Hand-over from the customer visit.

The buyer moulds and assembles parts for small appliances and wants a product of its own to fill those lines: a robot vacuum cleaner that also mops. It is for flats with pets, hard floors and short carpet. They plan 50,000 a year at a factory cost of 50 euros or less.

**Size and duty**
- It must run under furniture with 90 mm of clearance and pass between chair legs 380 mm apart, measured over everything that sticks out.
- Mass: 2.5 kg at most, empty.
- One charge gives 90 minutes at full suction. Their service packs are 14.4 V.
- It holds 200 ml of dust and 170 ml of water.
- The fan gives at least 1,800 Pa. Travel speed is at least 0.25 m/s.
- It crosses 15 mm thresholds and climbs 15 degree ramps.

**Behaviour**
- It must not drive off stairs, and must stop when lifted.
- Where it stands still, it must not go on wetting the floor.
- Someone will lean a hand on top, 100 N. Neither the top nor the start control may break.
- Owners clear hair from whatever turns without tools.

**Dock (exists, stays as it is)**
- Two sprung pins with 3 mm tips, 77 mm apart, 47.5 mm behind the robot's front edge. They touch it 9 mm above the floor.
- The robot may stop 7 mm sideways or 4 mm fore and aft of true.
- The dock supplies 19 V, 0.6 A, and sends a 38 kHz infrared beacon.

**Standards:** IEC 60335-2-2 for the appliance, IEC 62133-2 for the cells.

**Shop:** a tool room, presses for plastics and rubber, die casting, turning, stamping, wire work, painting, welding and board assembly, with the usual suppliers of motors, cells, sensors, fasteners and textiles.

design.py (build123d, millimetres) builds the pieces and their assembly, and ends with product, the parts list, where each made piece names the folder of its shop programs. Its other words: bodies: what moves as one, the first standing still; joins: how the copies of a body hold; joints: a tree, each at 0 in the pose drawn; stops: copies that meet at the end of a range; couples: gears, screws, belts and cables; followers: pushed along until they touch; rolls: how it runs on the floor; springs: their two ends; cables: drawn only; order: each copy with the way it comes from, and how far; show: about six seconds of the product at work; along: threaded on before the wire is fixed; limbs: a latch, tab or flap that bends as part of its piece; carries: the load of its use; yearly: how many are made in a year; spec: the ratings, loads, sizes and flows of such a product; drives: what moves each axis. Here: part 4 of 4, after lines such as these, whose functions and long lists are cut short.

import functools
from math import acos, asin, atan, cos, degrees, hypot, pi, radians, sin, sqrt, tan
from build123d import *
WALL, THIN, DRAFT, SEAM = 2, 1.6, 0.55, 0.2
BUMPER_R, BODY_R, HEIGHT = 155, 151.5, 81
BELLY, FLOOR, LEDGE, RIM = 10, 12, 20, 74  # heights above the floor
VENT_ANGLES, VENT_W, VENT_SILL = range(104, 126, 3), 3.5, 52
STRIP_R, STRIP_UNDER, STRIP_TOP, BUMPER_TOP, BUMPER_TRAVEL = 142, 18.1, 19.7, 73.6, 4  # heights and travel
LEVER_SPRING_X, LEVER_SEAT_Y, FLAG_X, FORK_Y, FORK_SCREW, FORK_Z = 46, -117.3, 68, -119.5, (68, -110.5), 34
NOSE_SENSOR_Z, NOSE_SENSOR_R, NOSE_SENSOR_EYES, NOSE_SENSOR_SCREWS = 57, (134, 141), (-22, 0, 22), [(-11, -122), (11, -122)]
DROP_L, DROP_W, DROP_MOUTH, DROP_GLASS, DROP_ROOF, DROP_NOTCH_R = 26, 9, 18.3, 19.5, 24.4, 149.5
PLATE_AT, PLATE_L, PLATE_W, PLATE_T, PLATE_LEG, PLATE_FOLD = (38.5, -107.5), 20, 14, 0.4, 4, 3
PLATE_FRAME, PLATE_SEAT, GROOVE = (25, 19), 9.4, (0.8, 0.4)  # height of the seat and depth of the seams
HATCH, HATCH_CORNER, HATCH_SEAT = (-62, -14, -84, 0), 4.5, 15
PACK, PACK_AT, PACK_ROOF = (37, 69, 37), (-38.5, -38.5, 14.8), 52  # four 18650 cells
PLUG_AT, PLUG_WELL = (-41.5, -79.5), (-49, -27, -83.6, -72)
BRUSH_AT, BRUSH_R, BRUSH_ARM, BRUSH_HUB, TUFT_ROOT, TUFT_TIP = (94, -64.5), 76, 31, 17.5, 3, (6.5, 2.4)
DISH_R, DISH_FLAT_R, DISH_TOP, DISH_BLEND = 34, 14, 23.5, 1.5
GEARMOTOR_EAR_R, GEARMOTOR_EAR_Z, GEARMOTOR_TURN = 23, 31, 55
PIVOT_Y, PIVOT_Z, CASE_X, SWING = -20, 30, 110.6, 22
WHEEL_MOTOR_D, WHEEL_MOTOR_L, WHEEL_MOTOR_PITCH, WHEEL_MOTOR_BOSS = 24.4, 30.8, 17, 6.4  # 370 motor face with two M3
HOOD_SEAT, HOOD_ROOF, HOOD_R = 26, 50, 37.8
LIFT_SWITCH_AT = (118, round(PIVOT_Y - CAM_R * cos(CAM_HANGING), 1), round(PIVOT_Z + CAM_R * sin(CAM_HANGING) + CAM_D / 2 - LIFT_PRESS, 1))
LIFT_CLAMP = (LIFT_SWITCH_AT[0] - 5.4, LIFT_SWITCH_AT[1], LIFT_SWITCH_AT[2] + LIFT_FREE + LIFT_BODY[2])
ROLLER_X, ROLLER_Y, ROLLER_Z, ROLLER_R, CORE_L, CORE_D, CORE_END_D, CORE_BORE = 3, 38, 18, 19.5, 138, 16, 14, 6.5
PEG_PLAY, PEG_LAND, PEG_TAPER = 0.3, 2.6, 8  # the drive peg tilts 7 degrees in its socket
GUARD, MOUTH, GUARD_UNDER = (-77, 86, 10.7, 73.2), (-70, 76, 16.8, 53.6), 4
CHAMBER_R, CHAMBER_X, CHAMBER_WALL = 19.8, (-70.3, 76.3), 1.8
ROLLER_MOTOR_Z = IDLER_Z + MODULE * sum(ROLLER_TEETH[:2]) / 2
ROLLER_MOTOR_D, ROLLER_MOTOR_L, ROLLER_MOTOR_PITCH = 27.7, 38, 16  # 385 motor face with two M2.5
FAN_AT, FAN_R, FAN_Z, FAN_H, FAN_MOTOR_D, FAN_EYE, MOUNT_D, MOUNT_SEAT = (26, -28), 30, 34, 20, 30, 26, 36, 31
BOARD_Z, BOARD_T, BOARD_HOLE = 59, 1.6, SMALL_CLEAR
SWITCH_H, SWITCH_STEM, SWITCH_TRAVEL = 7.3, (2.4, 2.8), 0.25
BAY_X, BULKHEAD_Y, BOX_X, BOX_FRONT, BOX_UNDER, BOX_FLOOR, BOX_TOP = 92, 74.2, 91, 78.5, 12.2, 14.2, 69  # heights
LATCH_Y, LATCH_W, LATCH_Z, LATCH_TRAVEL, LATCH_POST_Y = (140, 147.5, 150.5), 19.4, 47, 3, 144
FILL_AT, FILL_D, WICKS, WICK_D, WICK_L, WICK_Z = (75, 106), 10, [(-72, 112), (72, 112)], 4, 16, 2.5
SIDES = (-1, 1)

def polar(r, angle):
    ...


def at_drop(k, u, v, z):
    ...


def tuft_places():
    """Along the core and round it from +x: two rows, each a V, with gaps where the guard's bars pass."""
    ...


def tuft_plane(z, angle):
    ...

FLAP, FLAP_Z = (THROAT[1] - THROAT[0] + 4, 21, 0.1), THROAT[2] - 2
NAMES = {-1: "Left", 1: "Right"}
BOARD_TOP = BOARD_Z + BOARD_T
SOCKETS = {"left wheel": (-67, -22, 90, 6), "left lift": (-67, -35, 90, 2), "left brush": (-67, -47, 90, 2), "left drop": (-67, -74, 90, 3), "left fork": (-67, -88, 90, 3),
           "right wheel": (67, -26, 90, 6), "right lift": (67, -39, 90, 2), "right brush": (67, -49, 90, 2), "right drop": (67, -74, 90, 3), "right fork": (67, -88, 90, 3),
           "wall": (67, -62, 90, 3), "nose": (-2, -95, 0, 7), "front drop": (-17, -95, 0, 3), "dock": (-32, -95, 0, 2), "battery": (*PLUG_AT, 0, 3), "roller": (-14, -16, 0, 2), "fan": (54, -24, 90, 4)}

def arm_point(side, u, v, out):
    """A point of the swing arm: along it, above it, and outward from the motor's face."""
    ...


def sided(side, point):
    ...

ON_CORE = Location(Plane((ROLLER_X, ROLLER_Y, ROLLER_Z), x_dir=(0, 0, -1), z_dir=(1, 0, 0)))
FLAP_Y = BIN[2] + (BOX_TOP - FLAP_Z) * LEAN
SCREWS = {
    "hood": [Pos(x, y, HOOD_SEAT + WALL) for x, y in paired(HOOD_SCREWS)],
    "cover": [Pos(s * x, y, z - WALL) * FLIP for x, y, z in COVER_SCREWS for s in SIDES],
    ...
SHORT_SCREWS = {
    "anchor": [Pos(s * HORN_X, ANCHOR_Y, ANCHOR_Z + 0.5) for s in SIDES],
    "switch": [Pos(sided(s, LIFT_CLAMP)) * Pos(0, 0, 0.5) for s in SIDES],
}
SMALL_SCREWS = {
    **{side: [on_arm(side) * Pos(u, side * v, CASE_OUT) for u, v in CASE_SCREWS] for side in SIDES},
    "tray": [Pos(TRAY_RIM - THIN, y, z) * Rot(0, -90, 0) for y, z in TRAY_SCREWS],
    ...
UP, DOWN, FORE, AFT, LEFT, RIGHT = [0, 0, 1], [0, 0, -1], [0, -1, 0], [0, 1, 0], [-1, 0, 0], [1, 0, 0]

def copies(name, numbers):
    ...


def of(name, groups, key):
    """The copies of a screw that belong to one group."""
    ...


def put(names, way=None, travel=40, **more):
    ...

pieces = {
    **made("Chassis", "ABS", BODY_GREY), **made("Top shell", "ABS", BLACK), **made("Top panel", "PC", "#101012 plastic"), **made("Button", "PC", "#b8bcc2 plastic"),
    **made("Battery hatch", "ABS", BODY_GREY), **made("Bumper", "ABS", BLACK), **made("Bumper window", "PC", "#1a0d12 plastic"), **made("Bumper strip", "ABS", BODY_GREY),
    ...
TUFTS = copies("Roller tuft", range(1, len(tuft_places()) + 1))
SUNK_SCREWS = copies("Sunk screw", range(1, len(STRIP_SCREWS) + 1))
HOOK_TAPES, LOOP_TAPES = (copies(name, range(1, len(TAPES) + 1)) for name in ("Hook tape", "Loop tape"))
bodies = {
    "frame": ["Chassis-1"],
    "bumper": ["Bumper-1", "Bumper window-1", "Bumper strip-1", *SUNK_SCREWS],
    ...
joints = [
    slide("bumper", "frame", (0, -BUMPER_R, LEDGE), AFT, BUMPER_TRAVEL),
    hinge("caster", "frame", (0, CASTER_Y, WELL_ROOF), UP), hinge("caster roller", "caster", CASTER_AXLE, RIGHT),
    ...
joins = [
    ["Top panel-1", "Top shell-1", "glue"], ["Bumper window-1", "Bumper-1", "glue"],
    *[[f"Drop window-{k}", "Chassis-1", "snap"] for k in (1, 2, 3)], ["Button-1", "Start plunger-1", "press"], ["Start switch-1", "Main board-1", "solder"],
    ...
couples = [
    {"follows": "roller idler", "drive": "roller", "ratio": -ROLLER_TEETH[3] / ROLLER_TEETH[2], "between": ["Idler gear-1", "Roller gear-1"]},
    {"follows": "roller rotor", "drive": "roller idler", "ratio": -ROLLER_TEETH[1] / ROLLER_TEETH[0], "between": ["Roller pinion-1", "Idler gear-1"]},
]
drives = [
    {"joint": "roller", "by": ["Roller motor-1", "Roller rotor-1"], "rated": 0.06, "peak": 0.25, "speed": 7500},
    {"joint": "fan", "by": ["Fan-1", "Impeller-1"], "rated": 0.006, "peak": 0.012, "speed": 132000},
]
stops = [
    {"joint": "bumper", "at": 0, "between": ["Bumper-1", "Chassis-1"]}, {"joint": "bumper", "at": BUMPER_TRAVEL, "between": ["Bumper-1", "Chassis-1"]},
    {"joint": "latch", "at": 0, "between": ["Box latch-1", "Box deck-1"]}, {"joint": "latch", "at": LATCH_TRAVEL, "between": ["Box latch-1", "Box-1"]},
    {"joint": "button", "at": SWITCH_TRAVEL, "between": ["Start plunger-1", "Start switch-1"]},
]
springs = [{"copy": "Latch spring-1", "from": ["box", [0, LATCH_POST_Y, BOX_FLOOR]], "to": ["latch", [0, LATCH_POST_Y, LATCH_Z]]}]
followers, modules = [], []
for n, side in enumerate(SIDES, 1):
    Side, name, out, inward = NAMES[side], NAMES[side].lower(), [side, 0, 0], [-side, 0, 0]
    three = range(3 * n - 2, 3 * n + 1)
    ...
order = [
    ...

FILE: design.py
    put(["Suspension spring-1", "Suspension spring-2"], UP, 30), put(["Washer-3", "Washer-4"], UP, 30), put(of("Short screw", SHORT_SCREWS, "anchor"), UP, 30),
    put("Fan mount-1", UP, 60), put(["Fan-1", "Impeller-1"], UP, 70), put("Fan seal-1", UP, 30),
    {"group": "duct", "steps": [put("Air duct-1"), put("Duct lid-1", UP, 10), put("Duct seal-1", AFT, 10)]}, put("@duct", UP, 30), put(of("Screw", SCREWS, "duct"), UP, 30),
    put(["Bumper sensor-1", "Bumper sensor-2"], UP, 50), put(of("Screw", SCREWS, "fork"), UP, 50), put(["Bumper lever-1", "Bumper lever-2"], UP, 50),
    put(["Washer-1", "Washer-2"], UP, 40), put(of("Screw", SCREWS, "lever"), UP, 40), put(["Lever spring-1", "Lever spring-2"], UP, 40),
    put("Nose sensor-1", UP, 30), put(of("Small screw", SMALL_SCREWS, "nose sensor"), UP, 30),
    {"group": "board", "steps": [put("Main board-1"), put(["Start switch-1", "Start plunger-1"], UP, 10)]}, put("@board", UP, 30), put(of("Small screw", SMALL_SCREWS, "board"), UP, 30),
    {"group": "bumper", "steps": [put("Bumper-1"), put("Bumper window-1", AFT, 20)]}, put("@bumper", UP, 70), put("Bumper strip-1", DOWN, 25), put(SUNK_SCREWS, DOWN, 25),
    put("Battery-1", DOWN, 55), put("Battery hatch-1", turn={"at": [0, HATCH[3], FLOOR], "axis": RIGHT, "angle": 8}, path=[[0, -4, -0.6], [0, 0, -20]]), put(of("Screw", SCREWS, "hatch"), DOWN, 20),
    {"group": "roller", "steps": [
        put("Roller core-1"), put("Roller blade-1", AFT, 15), put("Roller blade-2", FORE, 15),
        *[put(t, Plane(ON_CORE * tuft_plane(z, a).location).z_dir, 15) for t, (z, a) in zip(TUFTS, tuft_places())],
        put("Roller drive end-1", LEFT, 15), put("Roller idle end-1", RIGHT, 15), put("Bearing cap-1", RIGHT, 15)]},
    put("@roller", turn={"at": [CHAMBER_X[0] - PEG_LAND / 2, ROLLER_Y, ROLLER_Z], "axis": AFT, "angle": 6}, path=[[8, 0, -1], [0, 0, -40]]),
    {"group": "guard", "steps": [put("Roller guard-1"), put("Scraper-1", DOWN, 10)]},
    put("@guard", turn={"at": [0, GUARD[2], FLOOR], "axis": LEFT, "angle": 15}, path=[[0, 3, -0.8], [0, 0, -30]]),
    put(["Felt washer-1", "Felt washer-2"], DOWN, 25), put("@left brush", DOWN, 25), put("@right brush", DOWN, 25),
    {"group": "basket", "steps": [put("Filter basket-1"), put("Mesh-1", UP, 30), put("Filter-1", UP, 30), put("Port seal-1", FORE, 10)]},
    {"group": "lid", "steps": [put("Box lid-1"), put("Lid seal-1", DOWN, 20), put("Basket seal-1", DOWN, 20)]},
    {"group": "box", "steps": [
        put("Box-1"), put("Skid wire-1", FORE, 15), put(["Wick-1", "Wick-2"], DOWN, 25), put("Inlet flap-1", path=[[0, 5, 0], [0, 0, 55]]), put("Latch spring-1", UP, 60), put("Box latch-1", UP, 30),
        put("Box deck-1", UP, 15), put("Fill plug-1", UP, 15),
        put("@basket", UP, 35), put("@lid", UP, 25)]},
    put("@box", AFT, 90),
    put("Button-1", UP, 25), put("Top shell-1", UP, 30), put(copies("Shell screw", range(1, 7)), DOWN, 70), put("Top panel-1", UP, 10),
    {"group": "pad", "steps": [put("Mop pad-1"), put("Pad binding-1", in_place="wound"), put(LOOP_TAPES, UP, 10)]},
    put("Pad holder-1", DOWN, 25), put(HOOK_TAPES, DOWN, 10), put("@pad", DOWN, 20),
]


def lead(d, finish, socket, offset, *way, end=DOWN, body="frame"):
    """A lead that rises out of its socket, at offset along it, and runs by the given points to its terminal."""
    x, y, turn, _ = SOCKETS[socket]
    x, y = (x, y + offset) if turn else (x + offset, y)
    bend = max(3.3 * d, 4.5)
    heading = (Vector(way[0][0], way[0][1]) - Vector(x, y)).normalized()
    crest = Vector(x, y, CABLE_CREST) + heading * bend
    points = [crest, *map(Vector, way)]
    middle = [["frame", list(b), list(((b - a).normalized() + (c - b).normalized()).normalized())] for a, b, c in zip(points, points[1:], points[2:])]
    return {"d": d, "finish": f"{finish} plastic", "through": [["frame", [x, y, BOARD_TOP], UP], ["frame", [x, y, CABLE_CREST - bend], UP], ["frame", list(crest), list(heading)], *middle, [body, list(way[-1]), end]]}


CABLE_CREST = 72
# Rails:
#   pack, 14.4 V (12 to 16.8): four cells, through their protection board, a Micro-Fit plug under the hatch and the 5 A fuse; under 0.05 mA when switched off
#   switched 14.4 V: the pack behind the main MOSFET, for all drives and the 3.3 V supply; 2.8 A with every drive at its rating, 1.5 hours on the 2.2 A of full suction
#   dock, 19 V 0.6 A: two plates, a diode and a BQ24650, which charges even a flat pack by itself with 0.6 A to 16.8 V and reads its thermistor
#   3.3 V 0.5 A: AP63203 from the switched rail, for controller, gyroscope, radio, encoders and sensors
# Loads and inputs, each on the socket of its name:
#   wheel motors, 0.25 A, limited to 0.49 A (0.45 N m): a DRV8870 each; two leads, and a four-core cable to the Hall encoder
#   roller motor, 0.7 A, 3 A stalled: AO3400A with shunt and flyback diode; side motors, 0.1 A, 0.33 A stalled: the same, and cut off above 0.2 A
#   fan, 1.4 A: its own driver, with two supply leads, speed input and tachometer
#   lift switches, bumper switches, three drop sensors, wall sensor and nose sensor: controller inputs; the start switch is on the board
#   The start switch turns the main MOSFET on, and the controller's pulses keep it on: a long press, a low pack or a hung controller cuts all power.
#   A short press or either lift switch stops every drive through the controller; no axis has a brake.
PACK_FRONT, PACK_LEADS_Z, PACK_LOOP, PACK_BEND = PACK_AT[1] - PACK[1] / 2, 46, (14.5, 10), 4.7


def pack_lead(k, finish):
    """One of the pack's leads, 85 long: down the well, round a hairpin and up to the top of the pack, so that the pack can lie outside while it is plugged in."""
    (x, y), (low, wide) = PLUG_AT, PACK_LOOP
    x, lane = x + 3 * k, PACK_FRONT - PACK_BEND - 1.9 * (k + 1)
    way = [((x, y, BOARD_Z), DOWN), ((x, y, PACK_LEADS_Z), DOWN), ((x, lane, low + wide / 2), DOWN), ((x + wide / 2, lane, low), RIGHT), ((x + wide, lane, low + wide / 2), UP),
           ((x + wide, lane, PACK_LEADS_Z - PACK_FRONT + lane), UP), ((x + wide, PACK_FRONT, PACK_LEADS_Z), AFT)]
    return {"d": 1.5, "finish": f"{finish} plastic", "through": [["frame", list(point), heading] for point, heading in way]}


cables = [
    lead(1.8, "grey", "front drop", 0, (-7, -113, 62), (-2, -124, 49), at_drop(0, 0, 2, 36), at_drop(0, 0, 2, 28), at_drop(0, 0, 2, DROP_ROOF)),
    lead(2, "grey", "nose", 0, (0, -116, 68), (0, -NOSE_SENSOR_R[0], NOSE_SENSOR_Z + 5), end=FORE),
    lead(1.8, "grey", "wall", 0, (100, -58, 70), at_drop(1, 6, 0, 52), at_drop(1, 6, -3, HOOD_SEAT + 10)),
    *[lead(d, finish, "fan", k, (x, -9, 64), (x, -8, FAN_Z + FAN_H)) for d, finish, k, x in ((1.3, "red", -3, 60), (1.3, "black", -1, 57), (1, "blue", 1, 54.5), (1, "yellow", 3, 52))],
    lead(1.2, "red", "dock", -1.25, (-31, -106, 60), (-30.5, PLATE_AT[1], 30), (8 - PLATE_AT[0], PLATE_AT[1], PLATE_SEAT + WALL + PLATE_T)),
    lead(1.2, "black", "dock", 1.25, (-20, -106, 68), (14, -110, 58), (30, PLATE_AT[1], 36), (PLATE_AT[0] - 8, PLATE_AT[1], PLATE_SEAT + WALL + PLATE_T)),
    *[pack_lead(k, finish) for k, finish in ((-1, "red"), (0, "yellow"), (1, "black"))],
    *[lead(1.4, finish, "roller", 1.25 * k, (-15 + 2 * k, 14, 68), (-17 + 2 * k, 32, ROLLER_MOTOR_Z - 8 * k), (CHAMBER_X[0] + ROLLER_MOTOR_L + 4, ROLLER_Y, ROLLER_MOTOR_Z - 10 * k), end=LEFT) for k, finish in ((-1, "red"), (1, "black"))],
]
for side in SIDES:
    name, k = NAMES[side].lower(), 1 if side > 0 else 2
    way = lambda *points: [sided(side, p) for p in points]
    terminal = lambda s: (BRUSH_AT[0] + s * 11 * cos(radians(GEARMOTOR_TURN)), BRUSH_AT[1] + s * 11 * sin(radians(GEARMOTOR_TURN)))
    switch_x, switch_y, switch_top = *LIFT_SWITCH_AT[:2], LIFT_CLAMP[2] + 3
    cables += [
        *[lead(d, finish, f"{name} wheel", s, *way((84, u - 24, 63), (81, u - 22, 52)), arm_point(side, u, sqrt(11**2 - u**2), -WHEEL_MOTOR_L - 0.8), body=f"{name} arm")
          for d, finish, s, u in ((1.2, "red", -5, -5), (1.2, "black", -3, -2), (2, "grey", 2, 3))],
        lead(1.8, "grey", f"{name} drop", 0, *way((100, -82, 66), (120, -60, 54)), at_drop(k, 0, 2, 38), at_drop(k, 0, 2, 28), at_drop(k, 0, 2, DROP_ROOF)),
        lead(1.8, "grey", f"{name} fork", 0, *way((70, -106, 66), (FLAG_X + 4.5, FORK_Y + 4, 50), (FLAG_X + 4.5, FORK_Y + 4, FORK_Z + BOARD_T))),
        *[lead(1.2, finish, f"{name} brush", -s, *way((terminal(-s)[0] - 6, terminal(-s)[1] + 2, 67), (*terminal(-s), DISH_TOP + WALL + 30))) for s, finish in ((1, "red"), (-1, "black"))],
        *[lead(1, finish, f"{name} lift", 0.75 * s, *way((switch_x - 12, switch_y + 5 * s, 69), (switch_x, switch_y + 5 * s, switch_top)))
          for s, finish in ((-1, "white"), (1, "black"))],
    ]

product = {
    "name": "Xplorer Smart LX40 robot vacuum and mop",
    "yearly": 50000,
    "pieces": pieces, "bodies": bodies, "joins": joins, "joints": joints, "stops": stops, "couples": couples, "followers": followers, "springs": springs, "drives": drives,
    "limbs": [{"name": "flap", "of": "Inlet flap-1", "box": [[-FLAP[0], -1, -1], [FLAP[0], FLAP[1] - 5, 1]], "at": [ROLLER_X, FLAP_Y, FLAP_Z + FLAP[1] - 5], "axis": RIGHT, "range": [0, 60]}],
    "rolls": {"along": FORE, "wheels": [["left wheel", "Tyre-1"], ["right wheel", "Tyre-2"], ["caster roller", "Caster roller-1"]]},
    "carries": [{"on": ["Box-1"], "newtons": 3}],  # 170 ml of water and a full bin
    "cables": cables, "order": order,
    "show": [
        {"move": {"button": SWITCH_TRAVEL}, "seconds": 0.2}, {"move": {"button": 0}, "seconds": 0.2},
        {"move": {"roll": 350, "left brush": 1440, "right brush": 1440, "roller": 2880, "fan": 7200}, "seconds": 2.4, "steady": True},
        {"move": {"bumper": BUMPER_TRAVEL}, "seconds": 0.4},
        {"move": {"roll": 150, "bumper": 0, "caster": 180, "left brush": 2160, "right brush": 2160, "roller": 4320, "fan": 10800}, "seconds": 1.2},
        {"move": {"left arm": SWING, "right arm": SWING}, "seconds": 0.4}, {"move": {"left arm": 0, "right arm": 0}, "seconds": 0.4},
        {"move": {"latch": LATCH_TRAVEL}, "seconds": 0.3}, {"move": {"box": 35}, "seconds": 1},
    ],
    "spec": {"grams": 2200, "size": [None, None, HEIGHT], "volts": 14.4, "run_hours": 1.5, "flows": [
        {"of": "air", "in": [ROLLER_X + 12, MOUTH[2] + 3, GUARD_UNDER + 3], "out": [*polar(BODY_R - 1.5, VENT_ANGLES[3]), VENT_SILL + 10], "open": {"flap": 60}, "bore": 3},
        {"of": "water", "in": [*FILL_AT, BOX_TOP - 5], "out": [*WICKS[0], WICK_Z + WICK_L + 2], "bore": 3}]},
}
